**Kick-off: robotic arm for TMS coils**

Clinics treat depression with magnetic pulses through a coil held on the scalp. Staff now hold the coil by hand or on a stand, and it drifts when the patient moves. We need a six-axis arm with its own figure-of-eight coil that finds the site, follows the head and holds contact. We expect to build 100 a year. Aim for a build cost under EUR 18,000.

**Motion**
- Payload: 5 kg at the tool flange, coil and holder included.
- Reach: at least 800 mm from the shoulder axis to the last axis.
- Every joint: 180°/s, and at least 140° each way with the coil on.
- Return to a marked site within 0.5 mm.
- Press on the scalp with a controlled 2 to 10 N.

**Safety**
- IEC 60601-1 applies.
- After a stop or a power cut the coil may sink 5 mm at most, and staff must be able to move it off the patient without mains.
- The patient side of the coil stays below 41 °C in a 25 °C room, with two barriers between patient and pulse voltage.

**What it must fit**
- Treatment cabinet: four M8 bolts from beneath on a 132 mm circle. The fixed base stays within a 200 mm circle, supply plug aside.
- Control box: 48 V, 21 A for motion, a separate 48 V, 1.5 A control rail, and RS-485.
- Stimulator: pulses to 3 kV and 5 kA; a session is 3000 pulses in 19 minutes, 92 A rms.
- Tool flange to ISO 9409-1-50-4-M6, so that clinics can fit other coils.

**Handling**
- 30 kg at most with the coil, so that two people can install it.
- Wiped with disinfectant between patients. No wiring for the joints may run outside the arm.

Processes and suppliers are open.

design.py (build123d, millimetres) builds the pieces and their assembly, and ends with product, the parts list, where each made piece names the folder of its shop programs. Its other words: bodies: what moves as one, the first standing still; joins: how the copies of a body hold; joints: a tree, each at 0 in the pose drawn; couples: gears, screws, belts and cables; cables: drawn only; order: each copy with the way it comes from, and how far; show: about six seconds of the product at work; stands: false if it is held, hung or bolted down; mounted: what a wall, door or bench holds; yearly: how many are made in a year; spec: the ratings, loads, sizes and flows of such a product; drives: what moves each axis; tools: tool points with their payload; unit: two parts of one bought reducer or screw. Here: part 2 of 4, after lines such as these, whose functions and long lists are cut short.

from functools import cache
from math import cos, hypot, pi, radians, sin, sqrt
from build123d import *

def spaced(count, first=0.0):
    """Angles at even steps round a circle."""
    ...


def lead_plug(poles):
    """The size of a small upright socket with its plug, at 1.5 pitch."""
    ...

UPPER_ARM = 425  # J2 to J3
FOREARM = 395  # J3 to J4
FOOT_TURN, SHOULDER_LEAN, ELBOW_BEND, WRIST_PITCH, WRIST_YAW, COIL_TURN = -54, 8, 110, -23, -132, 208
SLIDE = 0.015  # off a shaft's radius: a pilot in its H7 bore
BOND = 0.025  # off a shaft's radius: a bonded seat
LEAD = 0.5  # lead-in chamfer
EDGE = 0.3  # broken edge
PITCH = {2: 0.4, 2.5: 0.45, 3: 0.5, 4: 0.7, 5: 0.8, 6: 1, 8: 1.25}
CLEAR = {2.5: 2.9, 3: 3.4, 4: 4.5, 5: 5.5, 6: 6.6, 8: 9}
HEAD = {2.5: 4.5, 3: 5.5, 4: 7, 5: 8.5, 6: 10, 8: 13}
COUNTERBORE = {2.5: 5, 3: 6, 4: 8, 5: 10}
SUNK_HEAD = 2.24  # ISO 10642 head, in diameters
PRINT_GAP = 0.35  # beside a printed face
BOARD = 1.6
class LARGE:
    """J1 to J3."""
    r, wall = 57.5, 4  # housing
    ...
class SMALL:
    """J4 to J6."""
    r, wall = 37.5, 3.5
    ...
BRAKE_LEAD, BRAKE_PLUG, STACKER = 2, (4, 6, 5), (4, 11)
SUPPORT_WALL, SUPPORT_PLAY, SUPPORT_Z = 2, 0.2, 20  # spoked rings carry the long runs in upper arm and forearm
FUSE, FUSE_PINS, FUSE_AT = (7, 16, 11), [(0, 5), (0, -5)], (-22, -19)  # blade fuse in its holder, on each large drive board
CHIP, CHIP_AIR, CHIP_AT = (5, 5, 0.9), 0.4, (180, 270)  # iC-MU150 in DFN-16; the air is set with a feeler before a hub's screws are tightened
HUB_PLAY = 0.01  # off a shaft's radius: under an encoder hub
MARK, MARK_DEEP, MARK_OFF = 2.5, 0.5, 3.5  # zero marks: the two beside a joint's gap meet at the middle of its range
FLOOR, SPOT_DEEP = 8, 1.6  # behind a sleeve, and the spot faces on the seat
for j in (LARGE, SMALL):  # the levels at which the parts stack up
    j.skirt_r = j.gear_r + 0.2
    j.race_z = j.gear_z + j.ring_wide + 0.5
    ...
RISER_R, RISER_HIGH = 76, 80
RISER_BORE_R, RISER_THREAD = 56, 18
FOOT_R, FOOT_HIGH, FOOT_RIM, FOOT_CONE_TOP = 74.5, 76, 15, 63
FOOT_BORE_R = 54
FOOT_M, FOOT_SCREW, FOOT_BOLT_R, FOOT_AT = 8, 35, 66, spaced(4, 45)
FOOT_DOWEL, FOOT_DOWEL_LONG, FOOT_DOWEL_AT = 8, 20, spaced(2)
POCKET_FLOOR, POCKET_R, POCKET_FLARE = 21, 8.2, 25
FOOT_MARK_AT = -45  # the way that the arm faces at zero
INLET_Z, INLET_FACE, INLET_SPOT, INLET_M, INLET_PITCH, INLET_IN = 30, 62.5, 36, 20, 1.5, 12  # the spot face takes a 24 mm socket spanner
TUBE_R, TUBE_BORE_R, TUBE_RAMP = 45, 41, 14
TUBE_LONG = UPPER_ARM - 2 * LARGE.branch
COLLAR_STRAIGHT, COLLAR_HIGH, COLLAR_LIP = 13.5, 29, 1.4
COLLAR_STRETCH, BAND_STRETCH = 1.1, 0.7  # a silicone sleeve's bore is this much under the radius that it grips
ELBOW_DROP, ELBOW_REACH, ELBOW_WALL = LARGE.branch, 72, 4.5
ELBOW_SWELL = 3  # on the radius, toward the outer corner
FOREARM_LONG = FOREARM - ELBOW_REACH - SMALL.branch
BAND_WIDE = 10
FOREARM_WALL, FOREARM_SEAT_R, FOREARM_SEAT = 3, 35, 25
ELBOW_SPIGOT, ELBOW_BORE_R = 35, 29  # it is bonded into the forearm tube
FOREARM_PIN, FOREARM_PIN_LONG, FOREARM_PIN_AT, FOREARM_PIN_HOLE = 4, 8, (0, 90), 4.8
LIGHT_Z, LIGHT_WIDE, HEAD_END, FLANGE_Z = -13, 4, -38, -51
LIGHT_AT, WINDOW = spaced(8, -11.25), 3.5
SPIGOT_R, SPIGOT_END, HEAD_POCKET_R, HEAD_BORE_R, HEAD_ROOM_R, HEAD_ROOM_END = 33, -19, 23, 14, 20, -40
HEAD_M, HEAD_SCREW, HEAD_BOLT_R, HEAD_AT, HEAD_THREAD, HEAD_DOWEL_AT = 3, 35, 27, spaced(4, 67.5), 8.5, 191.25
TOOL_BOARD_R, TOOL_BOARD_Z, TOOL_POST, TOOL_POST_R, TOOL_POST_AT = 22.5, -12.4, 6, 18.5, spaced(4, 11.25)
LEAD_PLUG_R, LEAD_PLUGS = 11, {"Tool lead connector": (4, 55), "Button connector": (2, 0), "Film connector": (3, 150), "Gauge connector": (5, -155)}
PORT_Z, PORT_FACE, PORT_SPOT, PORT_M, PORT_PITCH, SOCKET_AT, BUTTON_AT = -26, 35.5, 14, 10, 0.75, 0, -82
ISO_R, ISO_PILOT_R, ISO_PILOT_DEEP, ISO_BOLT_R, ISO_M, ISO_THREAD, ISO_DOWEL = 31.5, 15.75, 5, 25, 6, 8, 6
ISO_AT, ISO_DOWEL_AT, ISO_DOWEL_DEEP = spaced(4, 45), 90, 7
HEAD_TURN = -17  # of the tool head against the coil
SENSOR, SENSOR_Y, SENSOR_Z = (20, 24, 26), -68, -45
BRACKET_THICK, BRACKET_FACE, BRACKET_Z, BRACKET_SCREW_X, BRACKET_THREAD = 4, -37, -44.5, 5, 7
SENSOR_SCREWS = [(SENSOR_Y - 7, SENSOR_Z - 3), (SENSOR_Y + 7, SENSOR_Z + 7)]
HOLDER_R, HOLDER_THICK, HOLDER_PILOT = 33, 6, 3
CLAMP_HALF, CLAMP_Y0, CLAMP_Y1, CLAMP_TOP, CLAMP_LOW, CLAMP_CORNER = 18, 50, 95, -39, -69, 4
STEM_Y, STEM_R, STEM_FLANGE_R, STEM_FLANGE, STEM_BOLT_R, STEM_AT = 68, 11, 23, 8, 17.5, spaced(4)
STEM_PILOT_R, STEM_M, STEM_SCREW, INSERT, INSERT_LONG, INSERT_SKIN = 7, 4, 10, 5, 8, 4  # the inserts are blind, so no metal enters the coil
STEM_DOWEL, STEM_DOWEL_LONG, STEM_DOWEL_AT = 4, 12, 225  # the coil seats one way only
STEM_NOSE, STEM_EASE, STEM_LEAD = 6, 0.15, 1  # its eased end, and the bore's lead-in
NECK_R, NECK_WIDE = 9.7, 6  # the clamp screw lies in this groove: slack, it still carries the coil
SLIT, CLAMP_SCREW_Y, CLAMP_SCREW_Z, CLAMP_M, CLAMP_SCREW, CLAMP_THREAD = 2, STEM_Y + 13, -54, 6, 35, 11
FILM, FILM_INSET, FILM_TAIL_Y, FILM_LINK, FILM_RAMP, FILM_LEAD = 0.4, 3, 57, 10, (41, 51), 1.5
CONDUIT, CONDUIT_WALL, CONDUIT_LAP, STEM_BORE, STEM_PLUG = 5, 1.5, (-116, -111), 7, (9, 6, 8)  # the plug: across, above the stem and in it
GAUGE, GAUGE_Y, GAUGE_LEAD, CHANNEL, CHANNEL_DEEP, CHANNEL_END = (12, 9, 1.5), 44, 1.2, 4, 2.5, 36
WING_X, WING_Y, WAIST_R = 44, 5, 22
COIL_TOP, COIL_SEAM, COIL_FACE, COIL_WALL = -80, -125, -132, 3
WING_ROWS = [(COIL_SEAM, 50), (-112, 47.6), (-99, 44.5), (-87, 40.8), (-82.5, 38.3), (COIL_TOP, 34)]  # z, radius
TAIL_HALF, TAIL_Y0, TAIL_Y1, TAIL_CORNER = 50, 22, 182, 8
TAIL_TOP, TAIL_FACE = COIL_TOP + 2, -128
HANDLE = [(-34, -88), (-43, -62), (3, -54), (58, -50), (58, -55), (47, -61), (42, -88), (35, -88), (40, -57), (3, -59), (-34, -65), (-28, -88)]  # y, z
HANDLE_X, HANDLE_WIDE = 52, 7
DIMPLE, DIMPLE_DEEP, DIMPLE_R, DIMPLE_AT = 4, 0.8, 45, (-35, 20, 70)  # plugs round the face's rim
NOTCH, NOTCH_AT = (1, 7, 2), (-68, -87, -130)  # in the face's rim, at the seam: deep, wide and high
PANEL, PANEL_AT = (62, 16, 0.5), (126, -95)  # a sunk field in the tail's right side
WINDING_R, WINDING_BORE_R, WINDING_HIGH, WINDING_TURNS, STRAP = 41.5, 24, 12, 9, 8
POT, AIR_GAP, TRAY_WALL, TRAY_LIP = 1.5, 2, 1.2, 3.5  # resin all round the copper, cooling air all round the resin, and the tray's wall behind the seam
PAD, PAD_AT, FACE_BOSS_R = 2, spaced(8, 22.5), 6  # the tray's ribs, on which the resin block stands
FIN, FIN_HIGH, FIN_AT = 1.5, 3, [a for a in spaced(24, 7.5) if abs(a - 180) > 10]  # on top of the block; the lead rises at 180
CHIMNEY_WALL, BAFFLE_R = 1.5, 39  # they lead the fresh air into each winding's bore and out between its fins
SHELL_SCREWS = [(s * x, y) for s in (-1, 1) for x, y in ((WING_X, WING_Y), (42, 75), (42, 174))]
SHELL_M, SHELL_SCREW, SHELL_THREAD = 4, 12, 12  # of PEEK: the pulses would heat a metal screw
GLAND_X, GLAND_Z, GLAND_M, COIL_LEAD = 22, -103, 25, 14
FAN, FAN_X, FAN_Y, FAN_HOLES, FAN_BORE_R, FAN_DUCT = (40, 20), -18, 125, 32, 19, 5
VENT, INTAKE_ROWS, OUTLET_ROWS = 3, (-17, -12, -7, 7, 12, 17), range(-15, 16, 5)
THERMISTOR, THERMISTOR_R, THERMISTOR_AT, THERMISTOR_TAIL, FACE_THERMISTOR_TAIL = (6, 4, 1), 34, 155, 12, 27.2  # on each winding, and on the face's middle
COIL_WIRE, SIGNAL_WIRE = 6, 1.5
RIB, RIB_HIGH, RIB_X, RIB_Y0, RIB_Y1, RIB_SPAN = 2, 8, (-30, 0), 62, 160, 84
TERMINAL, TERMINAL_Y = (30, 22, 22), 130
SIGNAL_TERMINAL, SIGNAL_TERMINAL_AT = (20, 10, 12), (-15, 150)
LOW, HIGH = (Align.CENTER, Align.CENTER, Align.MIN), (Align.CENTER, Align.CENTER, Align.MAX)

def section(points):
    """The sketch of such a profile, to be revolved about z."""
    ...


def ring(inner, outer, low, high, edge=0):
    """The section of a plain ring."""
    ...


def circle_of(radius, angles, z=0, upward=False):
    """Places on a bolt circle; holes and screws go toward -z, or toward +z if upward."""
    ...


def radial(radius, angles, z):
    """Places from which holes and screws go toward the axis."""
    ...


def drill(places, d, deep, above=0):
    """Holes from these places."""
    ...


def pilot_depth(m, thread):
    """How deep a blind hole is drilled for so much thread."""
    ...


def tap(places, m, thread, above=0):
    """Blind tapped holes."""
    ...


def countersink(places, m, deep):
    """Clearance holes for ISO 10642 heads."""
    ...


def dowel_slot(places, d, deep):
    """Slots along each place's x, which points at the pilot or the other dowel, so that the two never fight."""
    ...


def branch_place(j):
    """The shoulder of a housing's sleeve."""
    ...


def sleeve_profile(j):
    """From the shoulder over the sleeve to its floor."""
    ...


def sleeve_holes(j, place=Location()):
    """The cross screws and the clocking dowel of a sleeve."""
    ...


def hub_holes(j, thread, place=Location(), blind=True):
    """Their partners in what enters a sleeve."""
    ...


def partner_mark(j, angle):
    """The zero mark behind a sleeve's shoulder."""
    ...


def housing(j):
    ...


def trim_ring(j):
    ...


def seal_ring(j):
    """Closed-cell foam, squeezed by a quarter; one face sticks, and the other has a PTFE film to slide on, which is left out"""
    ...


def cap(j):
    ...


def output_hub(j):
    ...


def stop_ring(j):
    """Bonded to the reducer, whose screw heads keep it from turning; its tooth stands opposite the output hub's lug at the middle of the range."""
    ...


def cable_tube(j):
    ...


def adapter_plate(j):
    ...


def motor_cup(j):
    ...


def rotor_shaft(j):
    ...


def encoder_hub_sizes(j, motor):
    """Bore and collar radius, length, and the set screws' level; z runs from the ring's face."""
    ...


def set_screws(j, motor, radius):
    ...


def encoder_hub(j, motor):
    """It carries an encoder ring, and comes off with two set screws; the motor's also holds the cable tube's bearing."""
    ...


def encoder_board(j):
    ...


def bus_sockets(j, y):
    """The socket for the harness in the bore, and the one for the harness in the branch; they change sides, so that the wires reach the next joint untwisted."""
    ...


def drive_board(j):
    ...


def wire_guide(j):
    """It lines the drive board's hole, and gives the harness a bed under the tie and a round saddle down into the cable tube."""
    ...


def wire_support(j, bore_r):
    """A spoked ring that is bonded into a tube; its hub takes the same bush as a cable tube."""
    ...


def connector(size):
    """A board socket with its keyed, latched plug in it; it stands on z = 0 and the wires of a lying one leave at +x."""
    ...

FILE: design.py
def stacker(j):
    with BuildPart() as part:
        Box(*STACKER, j.short_post, align=LOW)
        with Locations((STACKER[0] / 2, 0, j.short_post / 2)):
            Box(1, STACKER[1], 0.4, mode=Mode.SUBTRACT)  # between header and socket
    return part.part


# ================================================================ standard parts
@cache
def cap_screw(m, long):
    """ISO 4762."""
    with BuildPart() as part:
        revolve(section([(0, -long), (m / 2, -long, 0.12 * m), (m / 2, 0), (HEAD[m] / 2, 0), (HEAD[m] / 2, m, 0.1 * m), (0, m)]), Axis.Z)
        with BuildSketch(Plane.XY.offset(m)):
            RegularPolygon(0.4 * m, 6, major_radius=False)
        extrude(amount=-0.55 * m, mode=Mode.SUBTRACT)
    return part.part


@cache
def sunk_screw(m, long):
    """ISO 10642."""
    with BuildPart() as part:
        revolve(section([(0, -long), (m / 2, -long, 0.1 * m), (m / 2, -(SUNK_HEAD - 1) * m / 2), (SUNK_HEAD * m / 2, 0), (0, 0)]), Axis.Z)
        with BuildSketch():
            RegularPolygon(0.32 * m, 6, major_radius=False)
        extrude(amount=-0.44 * m, mode=Mode.SUBTRACT)
    return part.part


@cache
def tapping_screw(long):
    """Pan head, 2.9 mm, for plastics."""
    with BuildPart() as part:
        revolve(section([(0, -long), (0.3, -long), (1.45, 2.3 - long), (1.45, 0), (2.75, 0), (2.75, 2.4, 1), (0, 2.4)]), Axis.Z)
        with Locations((0, 0, 2.4)):
            Box(3, 0.7, 2, mode=Mode.SUBTRACT)
            Box(0.7, 3, 2, mode=Mode.SUBTRACT)
    return part.part


@cache
def set_screw(m, long):
    """ISO 4026."""
    with BuildPart() as part:
        revolve(section([(0, -long), (m / 2, -long, 0.12 * m), (m / 2, 0), (0, 0)]), Axis.Z)
        with BuildSketch():
            RegularPolygon(0.24 * m, 6, major_radius=False)
        extrude(amount=-0.8 * m, mode=Mode.SUBTRACT)
    return part.part


def make_stem_insert():
    """Brass, set with heat."""
    with BuildPart() as part:
        revolve(ring(STEM_M / 2, INSERT / 2, -INSERT_LONG, 0), Axis.Z)
    return part.part


@cache
def dowel(d, long):
    """ISO 2338."""
    with BuildPart() as part:
        Cylinder(d / 2, long, align=LOW)
        chamfer(part.edges().filter_by(GeomType.CIRCLE), 0.1 * d)
    return part.part


# ================================================================ riser and foot
RISER_PROFILE = [(RISER_BORE_R, 0), (RISER_R, 0, LEAD), (RISER_R, RISER_HIGH, LEAD), (RISER_BORE_R, RISER_HIGH)]
FOOT_PROFILE = [(FOOT_BORE_R, 0, LEAD), (FOOT_R, 0, LEAD), (FOOT_R, FOOT_RIM), (LARGE.r, FOOT_CONE_TOP), (LARGE.r, FOOT_HIGH, EDGE),
                *[(r, z + FOOT_HIGH, *c) for r, z, *c in sleeve_profile(LARGE)], (LARGE.mouth_r, FOOT_HIGH, LEAD),
                (LARGE.mouth_r, FOOT_HIGH - FLOOR - 2), (FOOT_BORE_R, FOOT_HIGH - FLOOR - 2 - (FOOT_BORE_R - LARGE.mouth_r))]
FOOT_HOLE, FOOT_SLOT = circle_of(FOOT_BOLT_R, FOOT_DOWEL_AT, 0, True)  # one dowel locates the foot, and the other clocks it
INLET_PLACE = radial(INLET_FACE, [90], INLET_Z)[0]
FOOT_MARK = radial(LARGE.r, [FOOT_MARK_AT, FOOT_MARK_AT + 90 + LARGE.mark_at], FOOT_HIGH - MARK_OFF)


def make_riser():
    with BuildPart() as part:
        revolve(section(RISER_PROFILE), Axis.Z)
        tap(circle_of(FOOT_BOLT_R, FOOT_AT, RISER_HIGH), FOOT_M, RISER_THREAD)
        tap(circle_of(FOOT_BOLT_R, FOOT_AT, 0, True), FOOT_M, RISER_THREAD)  # for the cabinet's bolts
        drill(circle_of(FOOT_BOLT_R, FOOT_DOWEL_AT, RISER_HIGH), FOOT_DOWEL, FOOT_DOWEL_LONG / 2 + 1)
    return part.part


def make_foot():
    flare, side = radians(POCKET_FLARE), 20
    touch = (FOOT_BOLT_R - POCKET_R * sin(flare), POCKET_R * cos(flare))
    far = (touch[0] + side * cos(flare), touch[1] + side * sin(flare))
    with BuildPart() as part:
        revolve(section(FOOT_PROFILE), Axis.Z)
        with BuildSketch() as pocket:
            with BuildLine():
                Polyline(touch, far, (far[0], -far[1]), (touch[0], -touch[1]))
                ThreePointArc((touch[0], -touch[1]), (FOOT_BOLT_R - POCKET_R, 0), touch)
            make_face()
        for place in circle_of(0, FOOT_AT, POCKET_FLOOR):
            extrude(place * pocket.sketch, amount=FOOT_HIGH, dir=(0, 0, 1), mode=Mode.SUBTRACT)
        drill(circle_of(FOOT_BOLT_R, FOOT_AT, POCKET_FLOOR), CLEAR[FOOT_M], POCKET_FLOOR)  # four M8 on a 132 circle
        drill([FOOT_HOLE], FOOT_DOWEL, FOOT_DOWEL_LONG / 2 + 1)
        dowel_slot([FOOT_SLOT], FOOT_DOWEL, FOOT_DOWEL_LONG / 2 + 1)
        drill([INLET_PLACE], INLET_SPOT, 0, above=20)
        drill([INLET_PLACE], INLET_M, INLET_IN)
        sleeve_holes(LARGE, Pos(0, 0, FOOT_HIGH))
        drill(FOOT_MARK, MARK, MARK_DEEP)
    return part.part


def make_base_socket():
    """Round socket for the controller's cable."""
    with BuildPart() as part:
        revolve(section([(0, -INLET_IN), (INLET_M / 2, -INLET_IN, 1), (INLET_M / 2, 0), (11.5, 0), (11.5, 22, 1), (9, 22), (9, 10), (0, 10)]), Axis.Z)
        with BuildSketch():
            RegularPolygon(12, 6, major_radius=False)
        extrude(amount=5)
        with Locations(*circle_of(5, spaced(6), 10)):
            Cylinder(1, 8, align=LOW)
        with Locations((9, 0, 10)):  # key
            Box(2, 2, 10, align=LOW)
    return part.part


# ================================================================ upper arm, elbow and forearm
TUBE_PROFILE = [(TUBE_BORE_R, 0), (LARGE.hub_r - SLIDE, 0, LEAD), (LARGE.hub_r - SLIDE, LARGE.sleeve), (TUBE_R, LARGE.sleeve + TUBE_RAMP),
                (TUBE_R, TUBE_LONG - LARGE.sleeve - TUBE_RAMP), (LARGE.hub_r - SLIDE, TUBE_LONG - LARGE.sleeve), (LARGE.hub_r - SLIDE, TUBE_LONG, LEAD), (TUBE_BORE_R, TUBE_LONG)]
TUBE_ENDS = [Location(), Pos(0, 0, TUBE_LONG) * Rot(0, 180, 0)]
COLLAR_PROFILE = [(LARGE.sleeve_r - COLLAR_STRETCH, 0), (LARGE.r, 0), (LARGE.r, COLLAR_STRAIGHT), (TUBE_R + COLLAR_LIP, COLLAR_HIGH),
                  (TUBE_R - COLLAR_STRETCH, COLLAR_HIGH), (TUBE_R - COLLAR_STRETCH, LARGE.sleeve + TUBE_RAMP), (LARGE.hub_r - COLLAR_STRETCH, LARGE.sleeve),
                  (LARGE.sleeve_r - COLLAR_STRETCH, LARGE.sleeve, LEAD)]
BAND_PROFILE = [(SMALL.sleeve_r - BAND_STRETCH, 0), (SMALL.r, 0), (SMALL.r, BAND_WIDE), (SMALL.sleeve_r - BAND_STRETCH, BAND_WIDE)]
FOREARM_END = FOREARM_LONG - BAND_WIDE
FOREARM_PROFILE = [(FOREARM_SEAT_R, 0, EDGE), (SMALL.r, 0), (SMALL.r, FOREARM_END), (FOREARM_SEAT_R, FOREARM_END, EDGE),
                   (FOREARM_SEAT_R, FOREARM_END - FOREARM_SEAT), (SMALL.r - FOREARM_WALL, FOREARM_END - FOREARM_SEAT),
                   (SMALL.r - FOREARM_WALL, ELBOW_SPIGOT + 1), (FOREARM_SEAT_R, ELBOW_SPIGOT + 1)]
ELBOW_SPIGOT_PROFILE = [(0, 0), (FOREARM_SEAT_R - BOND, 0), (FOREARM_SEAT_R - BOND, ELBOW_SPIGOT, LEAD), (0, ELBOW_SPIGOT)]
FLANGE_ROOM_R, FLANGE_FLOOR = FOREARM_SEAT_R - 3, BAND_WIDE + 4
FLANGE_PROFILE = [(SMALL.mouth_r, 0, LEAD), (SMALL.hub_r - SLIDE, 0, LEAD), (SMALL.hub_r - SLIDE, BAND_WIDE), (FOREARM_SEAT_R - BOND, BAND_WIDE),
                  (FOREARM_SEAT_R - BOND, BAND_WIDE + FOREARM_SEAT, EDGE), (FLANGE_ROOM_R, BAND_WIDE + FOREARM_SEAT),
                  (FLANGE_ROOM_R, FLANGE_FLOOR), (SMALL.mouth_r, FLANGE_FLOOR)]
ELBOW_OUT = Location(Plane((ELBOW_REACH, 0, -ELBOW_DROP), x_dir=(0, 1, 0), z_dir=(1, 0, 0)))
ELBOW_ENDS = [(LARGE, Location()), (SMALL, ELBOW_OUT)]
ELBOW_MARK = partner_mark(LARGE, LARGE.mark_at + 180)
FLANGE_PLACE = Pos(0, 0, FOREARM_LONG) * Rot(180, 0, 0)  # in the forearm tube
SPIGOT_PINS = radial(SMALL.r, FOREARM_PIN_AT, ELBOW_SPIGOT / 2)
FLANGE_PINS = radial(SMALL.r, [-a for a in FOREARM_PIN_AT], BAND_WIDE + FOREARM_SEAT / 2)
FOREARM_PINS = SPIGOT_PINS + [FLANGE_PLACE * p for p in FLANGE_PINS]
FOREARM_SLOTS, FOREARM_HOLES = FOREARM_PINS[::2], FOREARM_PINS[1::2]


def make_upper_arm_tube():
    with BuildPart() as part:
        revolve(section(TUBE_PROFILE), Axis.Z)
        for end in TUBE_ENDS:
            hub_holes(LARGE, LARGE.hub_r - TUBE_BORE_R + 1, end, blind=False)
    return part.part


def make_collar():
    with BuildPart() as part:
        revolve(section(COLLAR_PROFILE), Axis.Z)
    return part.part


def elbow_body(wall=0):
    """A quarter bend that narrows from the large joint's size to the forearm's; with wall, the room in it."""
    steps = 8
    with BuildPart() as body:
        for k in range(steps + 1):
            share, angle = k / steps, radians(90 * k / steps)
            c, s, swell = cos(angle), sin(angle), ELBOW_SWELL * sin(2 * angle) ** 2
            with BuildSketch(Plane((ELBOW_REACH * (1 - c) - swell * c, 0, -(ELBOW_DROP + swell) * s), x_dir=(0, 1, 0), z_dir=(s, 0, -c))):
                Circle(LARGE.r + (SMALL.r - LARGE.r) * share ** 2 * (3 - 2 * share) + swell - wall)
        loft()
    return body.part


def elbow_room(stock=0.5, past=1):
    """What the core leaves hollow, with the stock in the sleeve and the length by which it runs out of each end."""
    with BuildPart() as room:
        add(elbow_body(ELBOW_WALL))
        for j, place in ELBOW_ENDS:
            with Locations(place * Pos(0, 0, -FLOOR)):
                Cylinder(j.r + 2, 2 * FLOOR, align=LOW, mode=Mode.SUBTRACT)  # the floor behind each end
        fillet(room.faces().filter_by(GeomType.PLANE).edges(), 2)
        seat, end = LARGE.hub_r - stock - LEAD, LARGE.sleeve + past
        revolve(section([(0, -FLOOR - 1), (LARGE.mouth_r, -FLOOR - 1), (LARGE.mouth_r, stock), (seat, stock, 1.5), (seat, end), (0, end)]), Axis.Z)
        with Locations(ELBOW_OUT * Pos(0, 0, -FLOOR - 1)):
            Cylinder(ELBOW_BORE_R, FLOOR + 1 + ELBOW_SPIGOT + past, align=LOW)
    return room.part


def make_elbow():
    with BuildPart() as part:
        add(elbow_body())
        revolve(section(sleeve_profile(LARGE)), Axis.Z)
        revolve(ELBOW_OUT * section(ELBOW_SPIGOT_PROFILE), Axis((0, 0, -ELBOW_DROP), (1, 0, 0)))
        add(elbow_room(), mode=Mode.SUBTRACT)
        sleeve_holes(LARGE)
        drill([ELBOW_OUT * p for p in SPIGOT_PINS], FOREARM_PIN, SMALL.r - ELBOW_BORE_R + 1)
        drill(ELBOW_MARK, MARK, MARK_DEEP, above=1)
    return part.part


def make_forearm_tube():
    with BuildPart() as part:
        revolve(section(FOREARM_PROFILE), Axis.Z)
        dowel_slot(FOREARM_SLOTS, FOREARM_PIN, FOREARM_WALL + 1)
        drill(FOREARM_HOLES, FOREARM_PIN_HOLE, FOREARM_WALL + 1)
    return part.part


def make_forearm_flange():
    with BuildPart() as part:
        revolve(section(FLANGE_PROFILE), Axis.Z)
        hub_holes(SMALL, SMALL.hub_r - SMALL.mouth_r + 1, blind=False)
        drill(FLANGE_PINS, FOREARM_PIN, FOREARM_PIN_LONG)
    return part.part


def make_upper_arm_wire_support():
    return wire_support(LARGE, TUBE_BORE_R)


def make_forearm_wire_support():
    return wire_support(SMALL, FLANGE_ROOM_R)


def make_forearm_band():
    with BuildPart() as part:
        revolve(section(BAND_PROFILE), Axis.Z)
    return part.part


# ================================================================ tool head
LIGHT_END, POST_Z = LIGHT_Z - LIGHT_WIDE, TOOL_BOARD_Z + TOOL_POST
BODY_PROFILE = [(HEAD_POCKET_R, SPIGOT_END), (SPIGOT_R - SLIDE, SPIGOT_END, LEAD), (SPIGOT_R - SLIDE, LIGHT_Z), (SMALL.r, LIGHT_Z, EDGE), (SMALL.r, 0, EDGE),
                *sleeve_profile(SMALL), (HEAD_BORE_R, 0, LEAD), (HEAD_BORE_R, POST_Z), (HEAD_POCKET_R, POST_Z)]
LIGHT_PLAY = 0.2  # the screws clamp the spigot, and never the acrylic
LIGHT_PROFILE = [(SPIGOT_R + 0.1, LIGHT_END + LIGHT_PLAY), (SMALL.r, LIGHT_END + LIGHT_PLAY), (SMALL.r, LIGHT_Z), (SPIGOT_R + 0.1, LIGHT_Z, EDGE)]
TOOL_FLANGE_PROFILE = [(HEAD_BORE_R, FLANGE_Z + ISO_PILOT_DEEP), (ISO_PILOT_R, FLANGE_Z + ISO_PILOT_DEEP), (ISO_PILOT_R, FLANGE_Z, LEAD), (ISO_R, FLANGE_Z, LEAD),
                       (ISO_R, HEAD_END), (SMALL.r, HEAD_END, 1), (SMALL.r, LIGHT_END, EDGE), (SPIGOT_R, LIGHT_END, LEAD), (SPIGOT_R, SPIGOT_END),
                       (HEAD_ROOM_R, SPIGOT_END), (HEAD_ROOM_R, HEAD_ROOM_END), (HEAD_BORE_R, HEAD_ROOM_END)]
HEAD_SCREWS = circle_of(HEAD_BOLT_R, HEAD_AT, FLANGE_Z + HEAD_M + 0.5, True)  # the flange comes off from the front, and bares the board
HEAD_TAPS = circle_of(HEAD_BOLT_R, HEAD_AT, SPIGOT_END, True)
HEAD_DOWEL = circle_of(SMALL.dowel_r, [HEAD_DOWEL_AT], SPIGOT_END)[0]
HEAD_MARK = partner_mark(SMALL, SMALL.mark_at - 180)
WINDOWS = radial(SPIGOT_R, LIGHT_AT, LIGHT_Z - LIGHT_WIDE / 2)
SOCKET_PLACE, BUTTON_PLACE = radial(PORT_FACE, [SOCKET_AT, BUTTON_AT], PORT_Z)
BRACKET_HOLES = [Pos(s * BRACKET_SCREW_X, -sqrt(ISO_R ** 2 - BRACKET_SCREW_X ** 2), BRACKET_Z) * Rot(90, 0, 0) for s in (-1, 1)]
BRACKET_SCREWS = [Pos(s * BRACKET_SCREW_X, BRACKET_FACE, BRACKET_Z) * Rot(90, 0, 0) for s in (-1, 1)]
SENSOR_PLACES = [Pos(SENSOR[0] / 2 + BRACKET_THICK, y, z) * Rot(0, 90, 0) for y, z in SENSOR_SCREWS]
SENSOR_TOP = SENSOR_Z + SENSOR[2] / 2
PLUG_OUT, PLUG_LONG = 11, 48  # the angled tool plug: its lead's height above the seat, and its length


def make_tool_body():
    with BuildPart() as part:
        revolve(section(BODY_PROFILE), Axis.Z)
        tap(HEAD_TAPS, HEAD_M, HEAD_THREAD)
        drill([HEAD_DOWEL * Rot(180, 0, 0)], SMALL.dowel, SMALL.dowel_long / 2 + 1)
        drill(circle_of(TOOL_POST_R, TOOL_POST_AT), SMALL.post_m, -POST_Z)
        drill(WINDOWS, WINDOW, SPIGOT_R - HEAD_POCKET_R + 1)  # the lamps shine through these
        sleeve_holes(SMALL)
        drill(HEAD_MARK, MARK, MARK_DEEP)
    return part.part


def make_light_ring():
    with BuildPart() as part:
        revolve(section(LIGHT_PROFILE), Axis.Z)
    return part.part


def make_tool_flange():
    with BuildPart() as part:
        revolve(section(TOOL_FLANGE_PROFILE), Axis.Z)
        tap(circle_of(ISO_BOLT_R, ISO_AT, FLANGE_Z, True), ISO_M, ISO_THREAD)
        drill(circle_of(ISO_BOLT_R, [ISO_DOWEL_AT], FLANGE_Z, True), ISO_DOWEL, ISO_DOWEL_DEEP)
        drill(HEAD_SCREWS, CLEAR[HEAD_M], SPIGOT_END - FLANGE_Z - HEAD_M)
        drill(HEAD_SCREWS, COUNTERBORE[HEAD_M], 0, above=HEAD_M + 1)
        dowel_slot([HEAD_DOWEL], SMALL.dowel, SMALL.dowel_long / 2 + 1)
        drill([SOCKET_PLACE, BUTTON_PLACE], PORT_SPOT, 0, above=5)
        drill([SOCKET_PLACE, BUTTON_PLACE], PORT_M, PORT_FACE - HEAD_ROOM_R + 2)
        tap(BRACKET_HOLES, 3, BRACKET_THREAD, above=1)
    return part.part


def make_tool_board():
    with BuildPart() as part:
        with BuildSketch():
            Circle(TOOL_BOARD_R)
            with Locations(*circle_of(TOOL_POST_R, TOOL_POST_AT)):
                Circle((SMALL.post_m + 0.2) / 2, mode=Mode.SUBTRACT)
        extrude(amount=BOARD)
    return part.part


def make_tool_socket():
    with BuildPart() as part:
        revolve(section([(0, -9), (PORT_M / 2, -9, LEAD), (PORT_M / 2, 0), (6, 0), (6, 3, LEAD), (4, 3), (4, -4), (0, -4)]), Axis.Z)
    return part.part


def make_tool_plug():
    with BuildPart() as part:
        revolve(section([(0, -4), (3.95, -4, LEAD), (3.95, 3), (5, 3), (5, PLUG_OUT + 5, 2), (0, PLUG_OUT + 5)]), Axis.Z)
        with Locations(Pos(0, 0, PLUG_OUT) * Rot(-90, 0, 0)):
            Cone(4.6, 3.2, PLUG_LONG, align=LOW)
    return part.part


def make_teach_button():
    with BuildPart() as part:
        revolve(section([(0, -9), (PORT_M / 2, -9, LEAD), (PORT_M / 2, 0), (6.2, 0), (6.2, 2, 0.8), (4.4, 2), (4.4, 1), (4, 1), (4, 2.2, LEAD), (0, 2.2)]), Axis.Z)
    return part.part


def make_sensor_bracket():
    inner, back, low, high = SENSOR[0] / 2, SENSOR_Y + SENSOR[1] / 2 + PRINT_GAP, FLANGE_Z + 0.5, HEAD_END - 0.5
    with BuildPart() as part:
        with BuildSketch(Plane.YZ.offset(inner)):
            Polygon((-26, low), (-26, high), (-40, high), (-58, SENSOR_TOP + 1), (-79, SENSOR_TOP - 5), (-79, low - 2), (-58, low - 2), align=None)
        extrude(amount=BRACKET_THICK, dir=(1, 0, 0))
        with Locations((-inner, back, low)):  # the arm from the flange's neck to the sensor
            Box(2 * inner + 1, -26 - back, high - low, align=(Align.MIN, Align.MIN, Align.MIN))
        Cylinder(ISO_R, -4 * FLANGE_Z, mode=Mode.SUBTRACT)
        drill(BRACKET_SCREWS, CLEAR[3], 12)
        drill(BRACKET_SCREWS, HEAD[3] + 2 * PRINT_GAP, 0, above=BRACKET_FACE - back)
        drill(SENSOR_PLACES, CLEAR[3], BRACKET_THICK)
    return part.part


def make_distance_sensor():
    with BuildPart() as part:
        with Locations((0, SENSOR_Y, SENSOR_Z)):
            Box(*SENSOR)
        fillet(part.edges().filter_by(Axis.X), 3)
        with Locations((0, SENSOR_Y, SENSOR_TOP)):  # M12 connector
            Cylinder(5.5, 20, align=LOW)
        drill([p * Pos(0, 0, -BRACKET_THICK) for p in SENSOR_PLACES], 3, 7)
        drill([Pos(0, SENSOR_Y, SENSOR_Z - SENSOR[2] / 2) * Rot(180, 0, 0)], 12, 2)
    return part.part


def make_sensor_lens():
    with BuildPart() as part:
        revolve(section([(0, -4), (6, -4, 2), (6, 2), (0, 2)]), Axis.Z)
    return part.part


def make_sensor_nut():
    with BuildPart() as part:
        revolve(ring(5.5, 7.5, 11, 20, 1), Axis.Z)
        with Locations(*circle_of(7.5, spaced(12), 11)):
            Box(0.8, 1, 9, align=LOW, mode=Mode.SUBTRACT)
    return part.part


def make_sensor_boot():
    with BuildPart() as part:
        revolve(section([(0, 20), (5.5, 20), (4.5, 28), (3, 40), (0, 40)]), Axis.Z)
    return part.part


# ================================================================ holder and coil
HOLDER_FACE = FLANGE_Z - HOLDER_THICK
HOLDER_HOLES = circle_of(ISO_BOLT_R, [a + HEAD_TURN for a in ISO_AT], HOLDER_FACE, True)
HOLDER_DOWEL = circle_of(ISO_BOLT_R, [ISO_DOWEL_AT + HEAD_TURN], HOLDER_FACE, True)
CLAMP_PLACE = Pos(CLAMP_HALF, CLAMP_SCREW_Y, CLAMP_SCREW_Z) * Rot(0, 90, 0)
STEM_FLANGE_TOP, NECK_LOW, NECK_HIGH = TAIL_TOP + STEM_FLANGE, CLAMP_SCREW_Z - NECK_WIDE / 2, CLAMP_SCREW_Z + NECK_WIDE / 2
STEM_PROFILE = [(STEM_BORE / 2, TAIL_TOP - 2, LEAD), (STEM_PILOT_R - PRINT_GAP, TAIL_TOP - 2, LEAD), (STEM_PILOT_R - PRINT_GAP, TAIL_TOP), (STEM_FLANGE_R, TAIL_TOP, LEAD), (STEM_FLANGE_R, STEM_FLANGE_TOP, LEAD),
                (STEM_R + 2, STEM_FLANGE_TOP), (STEM_R + 2, CLAMP_LOW), (STEM_R - SLIDE, CLAMP_LOW), (STEM_R - SLIDE, CLAMP_TOP - STEM_NOSE - 1),
                (STEM_R - STEM_EASE, CLAMP_TOP - STEM_NOSE), (STEM_R - STEM_EASE, CLAMP_TOP, STEM_LEAD), (STEM_BORE / 2, CLAMP_TOP, LEAD)]
STEM_PLACE = Pos(0, STEM_Y, 0)
STEM_PAD = TAIL_TOP - 8  # underside of the pad that carries the stem
STEM_SCREWS = circle_of(STEM_BOLT_R, STEM_AT, STEM_FLANGE_TOP - STEM_M - 0.4)
STEM_INSERTS = [STEM_PLACE * p for p in circle_of(STEM_BOLT_R, STEM_AT, TAIL_TOP)]
STEM_DOWEL_SEAT, STEM_DOWEL_DEEP = circle_of(STEM_BOLT_R, [STEM_DOWEL_AT], STEM_FLANGE_TOP)[0], 6
CLAMP_DOWEL = [STEM_PLACE * p for p in circle_of(STEM_BOLT_R, [STEM_DOWEL_AT], CLAMP_LOW, True)]
SHELL_PLACES = [Pos(x, y, COIL_SEAM - 2.5 * (y < TAIL_Y0) - 1.5 * (y > TAIL_Y0)) * Rot(180, 0, 0) for x, y in SHELL_SCREWS]
SHELL_TAPS = [Pos(x, y, COIL_SEAM) * Rot(180, 0, 0) for x, y in SHELL_SCREWS]
GLAND_PLACE = Pos(GLAND_X, TAIL_Y1, GLAND_Z) * Rot(-90, 0, 0)
COIL_FLOOR, TAIL_ROOF, TAIL_UNDER = COIL_FACE + 2, TAIL_TOP - COIL_WALL, TAIL_FACE - 1.5
POT_Z, POT_R, POT_BORE_R = COIL_FLOOR + AIR_GAP, WINDING_R + POT, WINDING_BORE_R - POT
WINDING_Z, TRAY_R, CHIMNEY_R = POT_Z + POT, POT_R + AIR_GAP, POT_BORE_R - CHIMNEY_WALL
WINDING_TOP = WINDING_Z + WINDING_HIGH
POT_TOP = WINDING_TOP + POT
BAFFLE_Z = POT_TOP + FIN_HIGH + PRINT_GAP
WINGS = [Pos(WING_X, WING_Y, 0), Pos(-WING_X, WING_Y, 0) * Rot(0, 0, 180)]  # each with its x outward
RAMP = [(FILM_RAMP[0] - 10, COIL_FACE), (FILM_RAMP[0], COIL_FACE), (FILM_RAMP[1], TAIL_UNDER), (FILM_TAIL_Y + 1, TAIL_UNDER)]  # y, z: the film's way from the wings to the tail


def on_wings(radius, angles, z, upward=False):
    """Places on both wings, mirrored across the waist."""
    return [wing * p for wing, s in zip(WINGS, (1, -1)) for p in circle_of(radius, [s * a for a in angles], z, upward)]


DIMPLES, THERMISTORS = on_wings(DIMPLE_R, DIMPLE_AT, COIL_FACE, True), on_wings(THERMISTOR_R, [THERMISTOR_AT], WINDING_TOP)
FACE_THERMISTOR = Pos(0, WING_Y, COIL_FLOOR) * Rot(0, 0, 90)
FEED_X = WING_X - WINDING_BORE_R - COIL_WIRE / 2  # the windings' inner ends
FAN_Z = TAIL_ROOF - FAN_DUCT - FAN[1]
FAN_SCREWS = [Pos(FAN_X + s * FAN_HOLES / 2, FAN_Y + s * FAN_HOLES / 2, FAN_Z) * Rot(180, 0, 0) for s in (-1, 1)]


def holder_plate():
    with BuildSketch(Plane.XY.offset(HOLDER_FACE)) as plate:
        Circle(HOLDER_R)
        Rectangle(2 * CLAMP_HALF, STEM_Y, align=(Align.CENTER, Align.MIN))
        fillet(plate.vertices().filter_by(lambda v: 1 < v.Y < HOLDER_R), 18)
    return plate.sketch


def clamp_block():
    with BuildSketch(Plane((0, (CLAMP_Y0 + CLAMP_Y1) / 2, CLAMP_LOW))) as block:
        RectangleRounded(2 * CLAMP_HALF, CLAMP_Y1 - CLAMP_Y0, CLAMP_CORNER)
    return block.sketch


def make_coil_holder():
    with BuildPart() as part:
        extrude(holder_plate(), amount=HOLDER_THICK, dir=(0, 0, 1))
        extrude(clamp_block(), amount=CLAMP_TOP - CLAMP_LOW)
        revolve(section([(0, FLANGE_Z), (ISO_PILOT_R - SLIDE, FLANGE_Z), (ISO_PILOT_R - SLIDE, FLANGE_Z + HOLDER_PILOT, LEAD), (0, FLANGE_Z + HOLDER_PILOT)]), Axis.Z)
        countersink(HOLDER_HOLES, ISO_M, HOLDER_THICK)  # ISO 9409-1-50-4-M6
        dowel_slot(HOLDER_DOWEL, ISO_DOWEL, HOLDER_THICK)
        drill([Pos(0, STEM_Y, CLAMP_TOP)], 2 * STEM_R, CLAMP_TOP - CLAMP_LOW)
        with Locations((0, STEM_Y, CLAMP_LOW)):
            Cone(STEM_R + STEM_LEAD, STEM_R - STEM_LEAD, 2 * STEM_LEAD, align=LOW, mode=Mode.SUBTRACT)
        dowel_slot(CLAMP_DOWEL, STEM_DOWEL, STEM_DOWEL_DEEP + 1)
        with BuildSketch(Plane((0, CHANNEL_END / 2, FLANGE_Z - CHANNEL_DEEP))):  # the leads of film and gauge are bedded in it with silicone
            SlotCenterToCenter(CHANNEL_END, CHANNEL, rotation=90)
        extrude(amount=CHANNEL_DEEP + HOLDER_PILOT, mode=Mode.SUBTRACT)
        with Locations((0, STEM_Y, CLAMP_LOW)):
            Box(SLIT, CLAMP_Y1 - STEM_Y, CLAMP_TOP - CLAMP_LOW, align=(Align.CENTER, Align.MIN, Align.MIN), mode=Mode.SUBTRACT)
        drill([CLAMP_PLACE], CLEAR[CLAMP_M], 2 * CLAMP_HALF - CLAMP_THREAD)  # the thread begins beyond the stem
        drill([CLAMP_PLACE], CLAMP_M, 2 * CLAMP_HALF)
    return part.part

def make_coil_stem():
    with BuildPart() as part:
        revolve(section(STEM_PROFILE), Axis.Z)
        revolve(ring(NECK_R, STEM_R, NECK_LOW, NECK_HIGH), Axis.Z, mode=Mode.SUBTRACT)
        drill(STEM_SCREWS, CLEAR[STEM_M], STEM_FLANGE)
        drill(STEM_SCREWS, COUNTERBORE[STEM_M], 0, above=STEM_M + 1)
        drill([STEM_DOWEL_SEAT], STEM_DOWEL, STEM_FLANGE)
    return part.part


def make_stem_connector():  # the film's socket, bonded into the stem's end, with its angled plug
    across, above, inside = STEM_PLUG
    with BuildPart() as part:
        revolve(section([(0, -inside), (STEM_BORE / 2 - BOND, -inside, EDGE), (STEM_BORE / 2 - BOND, 0), (across / 2, 0), (across / 2, above, 1), (0, above)]), Axis.Z)
        revolve(ring(across / 2 - 0.4, across / 2, 1, 1.4), Axis.Z, mode=Mode.SUBTRACT)  # between socket and plug
    return part.part


def make_force_gauge():  # a full bridge under its silicone cover
    with BuildPart() as part:
        Box(*GAUGE, align=LOW)
        chamfer(part.edges().filter_by(Axis.Y).group_by(Axis.Z)[-1], 1)
    return part.part


def figure_eight(z, radius):
    """The outline of both wings at one height, with the waist between them."""
    rise = sqrt((radius + WAIST_R) ** 2 - WING_X ** 2)
    x, y = WING_X * WAIST_R / (radius + WAIST_R), rise * radius / (radius + WAIST_R)
    with BuildSketch(Plane((0, WING_Y, z))) as sketch:
        with BuildLine():
            for s in (1, -1):
                ThreePointArc((s * x, -s * y), (s * (WING_X + radius), 0), (s * x, s * y))
                ThreePointArc((s * x, s * y), (0, s * (rise - WAIST_R)), (-s * x, s * y))
        make_face()
    return sketch.sketch


def tail_outline(z, inset=0):
    with BuildSketch(Plane((0, (TAIL_Y0 + TAIL_Y1) / 2, z))) as sketch:
        RectangleRounded(2 * (TAIL_HALF - inset), TAIL_Y1 - TAIL_Y0 - 2 * inset, TAIL_CORNER - inset)
    return sketch.sketch


def grille(radius, rows):
    """Slots that fill a round opening."""
    with BuildSketch() as slots:
        for y in rows:
            with Locations((0, y)):
                SlotOverall(2 * round(sqrt((radius - 1) ** 2 - y ** 2)), VENT)
    return slots.sketch


def make_coil_shell():
    with BuildPart() as handle:
        with BuildSketch(Plane.YZ.offset(HANDLE_X)) as loop:
            Polygon(*HANDLE, align=None)
            fillet(loop.vertices().filter_by(lambda v: v.Y > COIL_TOP), 2)
        extrude(amount=HANDLE_WIDE / 2, both=True)
        chamfer(handle.faces().filter_by(Axis.X).edges(), 1.2)
    with BuildPart() as tail:
        extrude(tail_outline(COIL_SEAM), amount=TAIL_TOP - COIL_SEAM)
        fillet(tail.edges().group_by(Axis.Z)[-1], 4)
    with BuildPart() as part:
        loft([figure_eight(z, r) for z, r in WING_ROWS])
        add(tail.part)
        add([handle.part, mirror(handle.part, Plane.YZ, mode=Mode.PRIVATE)])
        loft([figure_eight(COIL_SEAM, WING_ROWS[0][1] - COIL_WALL), figure_eight(POT_TOP, TRAY_R + 0.3),
              figure_eight(COIL_TOP - COIL_WALL - 1, WING_ROWS[-2][1] - COIL_WALL)], ruled=True, mode=Mode.SUBTRACT)
        extrude(tail_outline(COIL_SEAM, COIL_WALL), amount=TAIL_ROOF - COIL_SEAM, mode=Mode.SUBTRACT)
        with BuildSketch(Plane((TAIL_HALF, *PANEL_AT), x_dir=(0, 1, 0), z_dir=(1, 0, 0))):
            RectangleRounded(*PANEL[:2], 2)
        extrude(amount=-PANEL[2], mode=Mode.SUBTRACT)
        # a chimney over each winding's bore, with a baffle over its fins that is notched for the lead
        with Locations(*[wing * Pos(0, 0, BAFFLE_Z) for wing in WINGS]):
            Cylinder(BAFFLE_R, CHIMNEY_WALL, align=LOW)
        with Locations((0, WING_Y, BAFFLE_Z)):
            Box(2 * FEED_X + COIL_WIRE + 2, 2 * COIL_WIRE, CHIMNEY_WALL, align=LOW, mode=Mode.SUBTRACT)
        with Locations(*[wing * Pos(0, 0, BAFFLE_Z) for wing in WINGS]):
            Cylinder(POT_BORE_R, COIL_TOP - 0.5 - BAFFLE_Z, align=LOW)
            Cylinder(CHIMNEY_R, COIL_TOP - COIL_WALL - 1 - BAFFLE_Z, align=LOW, mode=Mode.SUBTRACT)
        # screw posts, the stem's pad, the conduit's upper half, the fan's bosses and its duct
        with Locations(*[(x, y, COIL_SEAM) for x, y in SHELL_SCREWS]):
            Cylinder(4.5, COIL_TOP - COIL_SEAM - 0.5, align=LOW)
        with Locations((0, STEM_Y, STEM_PAD)):
            Box(2 * (TAIL_HALF - COIL_WALL) + 1, 2 * STEM_FLANGE_R + 6, 6, align=LOW)  # it ties into both side walls
        with Locations((0, STEM_Y, CONDUIT_LAP[0])):
            Cylinder(CONDUIT / 2 + 2 * CONDUIT_WALL + PRINT_GAP, STEM_PAD - CONDUIT_LAP[0], align=LOW)
            Cylinder(CONDUIT / 2 + CONDUIT_WALL + PRINT_GAP, CONDUIT_LAP[1] + 1 - CONDUIT_LAP[0], align=LOW, mode=Mode.SUBTRACT)
        with Locations(*[p * Pos(0, 0, -1) for p in STEM_INSERTS]):
            Cylinder(INSERT / 2 + INSERT_SKIN, INSERT_LONG + INSERT_SKIN, align=HIGH)
        with Locations(*[(p.position.X, p.position.Y, TAIL_ROOF - FAN_DUCT) for p in FAN_SCREWS]):
            Cylinder(3.4, FAN_DUCT + 1, align=LOW)
        with BuildSketch(Plane((FAN_X, FAN_Y, TAIL_ROOF - FAN_DUCT))):
            Circle(FAN_BORE_R + 2)
            Circle(FAN_BORE_R, mode=Mode.SUBTRACT)
        extrude(amount=FAN_DUCT + 1)
        drill(SHELL_TAPS, SHELL_M - PITCH[SHELL_M], pilot_depth(SHELL_M, SHELL_THREAD))  # printed at the core's size, then tapped
        drill([p * Pos(0, 0, -FAN[1]) for p in FAN_SCREWS], 2.3, 6.8)
        drill(STEM_INSERTS, INSERT, INSERT_LONG + 1)
        drill([Pos(0, STEM_Y, TAIL_TOP)], 2 * STEM_PILOT_R, 2.5)
        drill([Pos(0, STEM_Y, TAIL_TOP)], CONDUIT, TAIL_TOP - CONDUIT_LAP[0])
        drill([GLAND_PLACE], GLAND_M + 2 * PRINT_GAP, COIL_WALL)
        # air comes down the chimneys, passes under and over both windings, runs down the tail and leaves through the fan
        for wing in WINGS:
            extrude(wing * Pos(0, 0, COIL_TOP + 1) * grille(CHIMNEY_R, INTAKE_ROWS), amount=COIL_WALL + 3, dir=(0, 0, -1), mode=Mode.SUBTRACT)
        extrude(Pos(FAN_X, FAN_Y, TAIL_TOP) * grille(FAN_BORE_R, OUTLET_ROWS), amount=COIL_WALL, dir=(0, 0, -1), mode=Mode.SUBTRACT)
    return part.part


def tray_room():
    """The room for the resin block and the air round it: both wings, less their screw bosses and the ribs on which the block stands."""
    with BuildPart() as room:
        extrude(figure_eight(COIL_FLOOR, TRAY_R), amount=POT_TOP - COIL_FLOOR, dir=(0, 0, 1))
        with Locations(*[wing * Pos(0, 0, COIL_FLOOR) for wing in WINGS]):
            Cylinder(FACE_BOSS_R, COIL_SEAM - COIL_FLOOR, align=LOW, mode=Mode.SUBTRACT)
        with Locations(*on_wings(POT_BORE_R - PRINT_GAP - PAD, PAD_AT, COIL_FLOOR)):
            Box(WINDING_R - POT_BORE_R, PAD, AIR_GAP, align=(Align.MIN, Align.CENTER, Align.MIN), mode=Mode.SUBTRACT)
            Box(PAD, PAD, AIR_GAP + 2, align=(Align.MIN, Align.CENTER, Align.MIN), mode=Mode.SUBTRACT)  # these centre it
    return room.part


def make_coil_face():
    radius = WING_ROWS[0][1]
    with BuildPart() as part:
        extrude(figure_eight(COIL_FACE, radius), amount=COIL_SEAM - COIL_FACE, dir=(0, 0, 1))
        fillet(part.edges().group_by(Axis.Z)[0], 2.5)
        extrude(tail_outline(TAIL_UNDER), amount=COIL_SEAM - TAIL_UNDER)
        with Locations(*on_wings(radius, NOTCH_AT, COIL_SEAM)):
            Box(2 * NOTCH[0], *NOTCH[1:], align=HIGH, mode=Mode.SUBTRACT)
        with BuildSketch(Plane.YZ):  # a ramp for the film's link
            Polygon(*RAMP[:3], (RAMP[0][0], TAIL_UNDER), align=None)
        extrude(amount=FILM_LINK / 2, both=True)
        # a lip that enters the shell
        extrude(tail_outline(COIL_SEAM, COIL_WALL + 0.5), amount=2)
        extrude(tail_outline(COIL_SEAM, COIL_WALL + 2.2), amount=2, mode=Mode.SUBTRACT)
        extrude(figure_eight(COIL_SEAM, TRAY_R + TRAY_WALL), amount=TRAY_LIP, dir=(0, 0, 1))  # the tray's wall rises behind the seam
        drill([Pos(x, y, COIL_SEAM) for x, y in SHELL_SCREWS], 10, 0, above=2)
        with BuildSketch(Plane((0, (RIB_Y0 + RIB_Y1) / 2, COIL_SEAM))):  # ribs
            with Locations(*[(x, 0) for x in RIB_X]):
                Rectangle(RIB, RIB_Y1 - RIB_Y0)
            with Locations((0, (RIB_Y0 - RIB_Y1) / 2), (0, (RIB_Y1 - RIB_Y0) / 2)):
                Rectangle(RIB_SPAN, RIB)
        extrude(amount=RIB_HIGH)
        with Locations((0, STEM_Y, COIL_SEAM)):  # the conduit's lower half
            Cylinder(CONDUIT / 2 + CONDUIT_WALL, CONDUIT_LAP[1] - COIL_SEAM, align=LOW)
        drill([Pos(0, STEM_Y, CONDUIT_LAP[1])], CONDUIT, CONDUIT_LAP[1] - TAIL_UNDER)
        add(tray_room(), mode=Mode.SUBTRACT)
        drill(DIMPLES, DIMPLE, DIMPLE_DEEP)
        drill(SHELL_PLACES, SHELL_M + 2 * PRINT_GAP, 8)
        drill(SHELL_PLACES, HEAD[SHELL_M] + 2 * PRINT_GAP, 0, above=8)
    return part.part


def make_force_film():
    """One zone under the wings and one under the tail; it leaves plugs and screws free, and seals the conduit's mouth."""
    end = TAIL_Y1 - FILM_INSET
    with BuildPart() as part:
        extrude(figure_eight(COIL_FACE, WING_ROWS[0][1] - FILM_INSET), amount=FILM, dir=(0, 0, -1))
        with BuildSketch(Plane((0, (FILM_TAIL_Y + end) / 2, TAIL_UNDER))):
            RectangleRounded(2 * (TAIL_HALF - FILM_INSET), end - FILM_TAIL_Y, TAIL_CORNER - FILM_INSET)
        extrude(amount=-FILM)
        with BuildSketch(Plane.YZ):
            Polygon(*RAMP, *[(y, z - FILM) for y, z in RAMP[::-1]], align=None)
        extrude(amount=FILM_LINK / 2, both=True)
        drill(DIMPLES, DIMPLE + 2, 0, above=FILM)
        drill(SHELL_PLACES, HEAD[SHELL_M] + 5, 0, above=8)
    return part.part


def make_shell_screw():
    """ISO 1207."""
    with BuildPart() as part:
        revolve(section([(0, -SHELL_SCREW), (SHELL_M / 2, -SHELL_SCREW, 0.4), (SHELL_M / 2, 0), (HEAD[SHELL_M] / 2, 0), (HEAD[SHELL_M] / 2, 2.6, EDGE), (0, 2.6)]), Axis.Z)
        with Locations((0, 0, 2.6)):
            Box(HEAD[SHELL_M], 1.2, 2.2, mode=Mode.SUBTRACT)
    return part.part


def thermistor(tail, rise):
    """Its flat tail runs out into the waist, where its sleeved lead rises."""
    with BuildPart() as part:
        Box(*THERMISTOR, align=LOW)
        Box(tail, SIGNAL_WIRE, THERMISTOR[2], align=(Align.MIN, Align.CENTER, Align.MIN))
        with Locations((tail, 0, 0)):
            Cylinder(1, rise, align=LOW)
    return part.part


def make_coil_thermistor():
    return thermistor(THERMISTOR_TAIL, POT)


def make_face_thermistor():
    return thermistor(FACE_THERMISTOR_TAIL, POT_TOP - COIL_FLOOR)


def winding_body():
    """With the strap at its outer end, which meets the other winding's in the waist."""
    with BuildPart() as body:
        revolve(ring(WINDING_BORE_R, WINDING_R, 0, WINDING_HIGH), Axis.Z)
        with Locations((-WING_X, 0, 0)):
            Box(WING_X - WINDING_R + 1, STRAP, WINDING_HIGH, align=(Align.MIN, Align.CENTER, Align.MIN))
    return body.part


def make_coil_potting():
    """One finned block round both windings, cast under vacuum in two pours: they lie on the first as it gels, so no spacer crosses the resin."""
    with BuildPart() as part:
        extrude(figure_eight(POT_Z, POT_R), amount=POT_TOP - POT_Z, dir=(0, 0, 1))
        with Locations(*on_wings((POT_BORE_R + POT_R) / 2, FIN_AT, POT_TOP)):
            Box(POT_R - POT_BORE_R - 1, FIN, FIN_HIGH, align=LOW)
        drill([wing * Pos(0, 0, POT_TOP) for wing in WINGS], 2 * POT_BORE_R, POT_TOP - POT_Z)
        add([wing * Pos(0, 0, WINDING_Z) * winding_body() for wing in WINGS], mode=Mode.SUBTRACT)
        add([place * make_coil_thermistor() for place in THERMISTORS], mode=Mode.SUBTRACT)
        drill([Pos(s * FEED_X, WING_Y, POT_TOP) for s in (-1, 1)], COIL_WIRE + 0.4, POT)  # where it closes round the leads
    return part.part


def make_coil_winding():
    turn = (WINDING_R - WINDING_BORE_R) / WINDING_TURNS
    with BuildPart() as part:
        add(winding_body())
        for k in range(1, WINDING_TURNS):  # insulation between the turns
            revolve(ring(WINDING_BORE_R + k * turn - 0.15, WINDING_BORE_R + k * turn + 0.15, WINDING_HIGH - 1, WINDING_HIGH), Axis.Z, mode=Mode.SUBTRACT)
    return part.part


def make_coil_terminal():  # both crimped joints lie in resin
    with BuildPart() as part:
        Box(*TERMINAL, align=LOW)
        fillet(part.edges().filter_by(Axis.Y).group_by(Axis.Z)[-1], 3)
    return part.part


def make_signal_terminal():
    with BuildPart() as part:
        Box(*SIGNAL_TERMINAL, align=LOW)
        with Locations((0, 0, SIGNAL_TERMINAL[2])):
            with GridLocations(3, 0, 6, 1):
                Cylinder(1, 3, mode=Mode.SUBTRACT)
    return part.part


def make_coil_fan():
    with BuildPart() as part:
        with BuildSketch():
            RectangleRounded(FAN[0], FAN[0], 3)
            Circle(FAN_BORE_R, mode=Mode.SUBTRACT)
            Circle(9)
            with GridLocations(FAN_HOLES, FAN_HOLES, 2, 2):
                Circle(1.7, mode=Mode.SUBTRACT)
        extrude(amount=FAN[1])
        with Locations(*[p * Rot(35, 0, 0) for p in circle_of(14, spaced(7), FAN[1] / 2)]):
            Box(10.6, 9, 0.8)
    return part.part


def make_coil_gland():
    with BuildPart() as part:
        revolve(section([(COIL_LEAD / 2, -10), (GLAND_M / 2, -10, 1), (GLAND_M / 2, 0), (14, 0), (14, 20, 4), (COIL_LEAD / 2, 20)]), Axis.Z)
        with BuildSketch():
            RegularPolygon(14.5, 6, major_radius=False)
            Circle(12, mode=Mode.SUBTRACT)
        extrude(amount=5)
    return part.part


def make_gland_nut():
    with BuildPart() as part:
        with BuildSketch():
            RegularPolygon(15, 6, major_radius=False, rotation=30)
            Circle(GLAND_M / 2, mode=Mode.SUBTRACT)
        extrude(amount=-5)
    return part.part


def make_coil_plug():  # for the stimulator's front socket
    with BuildPart() as part:
        revolve(section([(0, 0), (10, 0, 1), (14, 30), (22, 36), (22, 75, 2), (17, 75), (17, 62), (0, 62)]), Axis.Z)
        with Locations(*circle_of(11, spaced(8), 62)):
            Cylinder(2.5, 10, align=LOW)
    return part.part


# ================================================================ the made pieces of both joint sizes
def make_large_housing():
    return housing(LARGE)


def make_small_housing():
    return housing(SMALL)


def make_large_trim_ring():
    return trim_ring(LARGE)


def make_small_trim_ring():
    return trim_ring(SMALL)


def make_large_cap():
    return cap(LARGE)


def make_small_cap():
    return cap(SMALL)


def make_large_output_hub():
    return output_hub(LARGE)


def make_small_output_hub():
    return output_hub(SMALL)


def make_large_stop_ring():
    return stop_ring(LARGE)


def make_small_stop_ring():
    return stop_ring(SMALL)


def make_large_cable_tube():
    return cable_tube(LARGE)


def make_small_cable_tube():
    return cable_tube(SMALL)


def make_large_adapter_plate():
    return adapter_plate(LARGE)


def make_small_adapter_plate():
    return adapter_plate(SMALL)


def make_large_motor_cup():
    return motor_cup(LARGE)


def make_small_motor_cup():
    return motor_cup(SMALL)


def make_large_rotor_shaft():
    return rotor_shaft(LARGE)


def make_small_rotor_shaft():
    return rotor_shaft(SMALL)


def make_large_seal_ring():
    return seal_ring(LARGE)


def make_small_seal_ring():
    return seal_ring(SMALL)


def make_large_motor_encoder_hub():
    return encoder_hub(LARGE, motor=True)


def make_small_motor_encoder_hub():
    return encoder_hub(SMALL, motor=True)


def make_large_output_encoder_hub():
    return encoder_hub(LARGE, motor=False)


def make_small_output_encoder_hub():
    return encoder_hub(SMALL, motor=False)


def make_large_encoder_board():
    return encoder_board(LARGE)


def make_small_encoder_board():
    return encoder_board(SMALL)


def make_large_drive_board():
    return drive_board(LARGE)


def make_small_drive_board():
    return drive_board(SMALL)


def make_large_wire_guide():
    return wire_guide(LARGE)


def make_small_wire_guide():
    return wire_guide(SMALL)


# ================================================================ where the links stand
BASE = Pos(0, 0, RISER_HIGH) * Rot(0, 0, FOOT_TURN)
J1 = Pos(0, 0, RISER_HIGH + FOOT_HIGH)
OUT1 = BASE * Pos(0, 0, FOOT_HIGH)
OUT2 = J1 * branch_place(LARGE)
J2 = OUT2 * Rot(0, 0, 90 + SHOULDER_LEAN)
TUBE = J2 * branch_place(LARGE)
J3 = J2 * Pos(UPPER_ARM, 0, 0) * Rot(0, 0, 180)
OUT3 = J2 * Pos(UPPER_ARM, 0, 0) * Rot(0, 0, ELBOW_BEND)
J4 = OUT3 * Pos(FOREARM, 0, SMALL.axis_z - ELBOW_DROP) * Rot(0, 180, 0)
OUT4 = J4 * Rot(0, 0, -90 - WRIST_PITCH)
J5 = OUT4 * branch_place(SMALL).inverse()
OUT5 = J5 * Rot(0, 0, -90 - WRIST_YAW)
J6 = OUT5 * branch_place(SMALL).inverse()
COIL = J6 * Rot(0, 0, COIL_TURN)
OUT6 = COIL * Rot(0, 0, HEAD_TURN)
HOUSINGS = {LARGE: [J1, J2, J3], SMALL: [J4, J5, J6]}
OUTPUTS = {LARGE: [OUT1, OUT2, OUT3], SMALL: [OUT4, OUT5, OUT6]}
TUBE_SLEEVES = [TUBE * end for end in TUBE_ENDS]
FOREARM_PLACE = OUT3 * ELBOW_OUT
FOREARM_SLEEVE = J4 * branch_place(SMALL)
SLEEVES = {LARGE: OUTPUTS[LARGE] + TUBE_SLEEVES, SMALL: OUTPUTS[SMALL] + [FOREARM_SLEEVE]}
# How far each output is turned from the middle of its range, where the harness lies untwisted.
TWISTS = [90 + FOOT_TURN + FOOT_MARK_AT, -SHOULDER_LEAN, ELBOW_BEND, -WRIST_PITCH, -WRIST_YAW, COIL_TURN + HEAD_TURN - 180]
BUSHES = [frame * Rot(0, 0, twist) for frame, twist in zip(HOUSINGS[LARGE] + HOUSINGS[SMALL], TWISTS)]
# The stop rings stay with the housings, turned to where each output stands at the middle of its range
STOPS = {j: [out * Rot(0, 0, -twist) for out, twist in zip(OUTPUTS[j], twists)] for j, twists in ((LARGE, TWISTS[:3]), (SMALL, TWISTS[3:]))}
TUBE_SUPPORTS = [end * Pos(0, 0, SUPPORT_Z) * Rot(0, 0, 90) for end in TUBE_SLEEVES]
FOREARM_SUPPORT = FOREARM_SLEEVE * Pos(0, 0, FLANGE_FLOOR) * Rot(0, 0, 90)
SENSOR_PORT = OUT6 * Pos(0, SENSOR_Y, SENSOR_TOP)
TOOL_BOARD_FRONT = TOOL_BOARD_Z - BOARD
FUSE_PLACE = Pos(*FUSE_AT, LARGE.drive_board_z + BOARD)
COIL_PLUG = Pos(240, -40, 22) * Rot(-90, 0, 0)


def bearing_places(j):
    return [Pos(0, 0, j.front_bearing_z), Pos(0, 0, j.rear_bearing_z)]


def bus_places(j, y):
    return [Pos(*socket, j.drive_board_z + BOARD) for socket in bus_sockets(j, y)]


def tie_place(j):
    return Pos(j.tie_x, 0, j.drive_board_z)


def lead_connector(name):
    poles, angle = LEAD_PLUGS[name]
    return circle_of(LEAD_PLUG_R, [angle], TOOL_BOARD_FRONT, True)[0] * connector(lead_plug(poles))


def ring_place(j, motor):
    """The motor's ring faces the encoder board from the front, and the output's from behind."""
    return Pos(0, 0, j.motor_face) * Rot(180, 0, 0) if motor else Pos(0, 0, j.output_face)


def set_screw_places(j, motor):
    return [ring_place(j, motor) * p for p in set_screws(j, motor, encoder_hub_sizes(j, motor)[0] - HUB_PLAY + j.set_screw)]


def chip_places(j):
    return circle_of(j.chip_r, CHIP_AT[:1], j.encoder_board_z, True) + circle_of(j.chip_r, CHIP_AT[1:], j.encoder_board_z + BOARD)
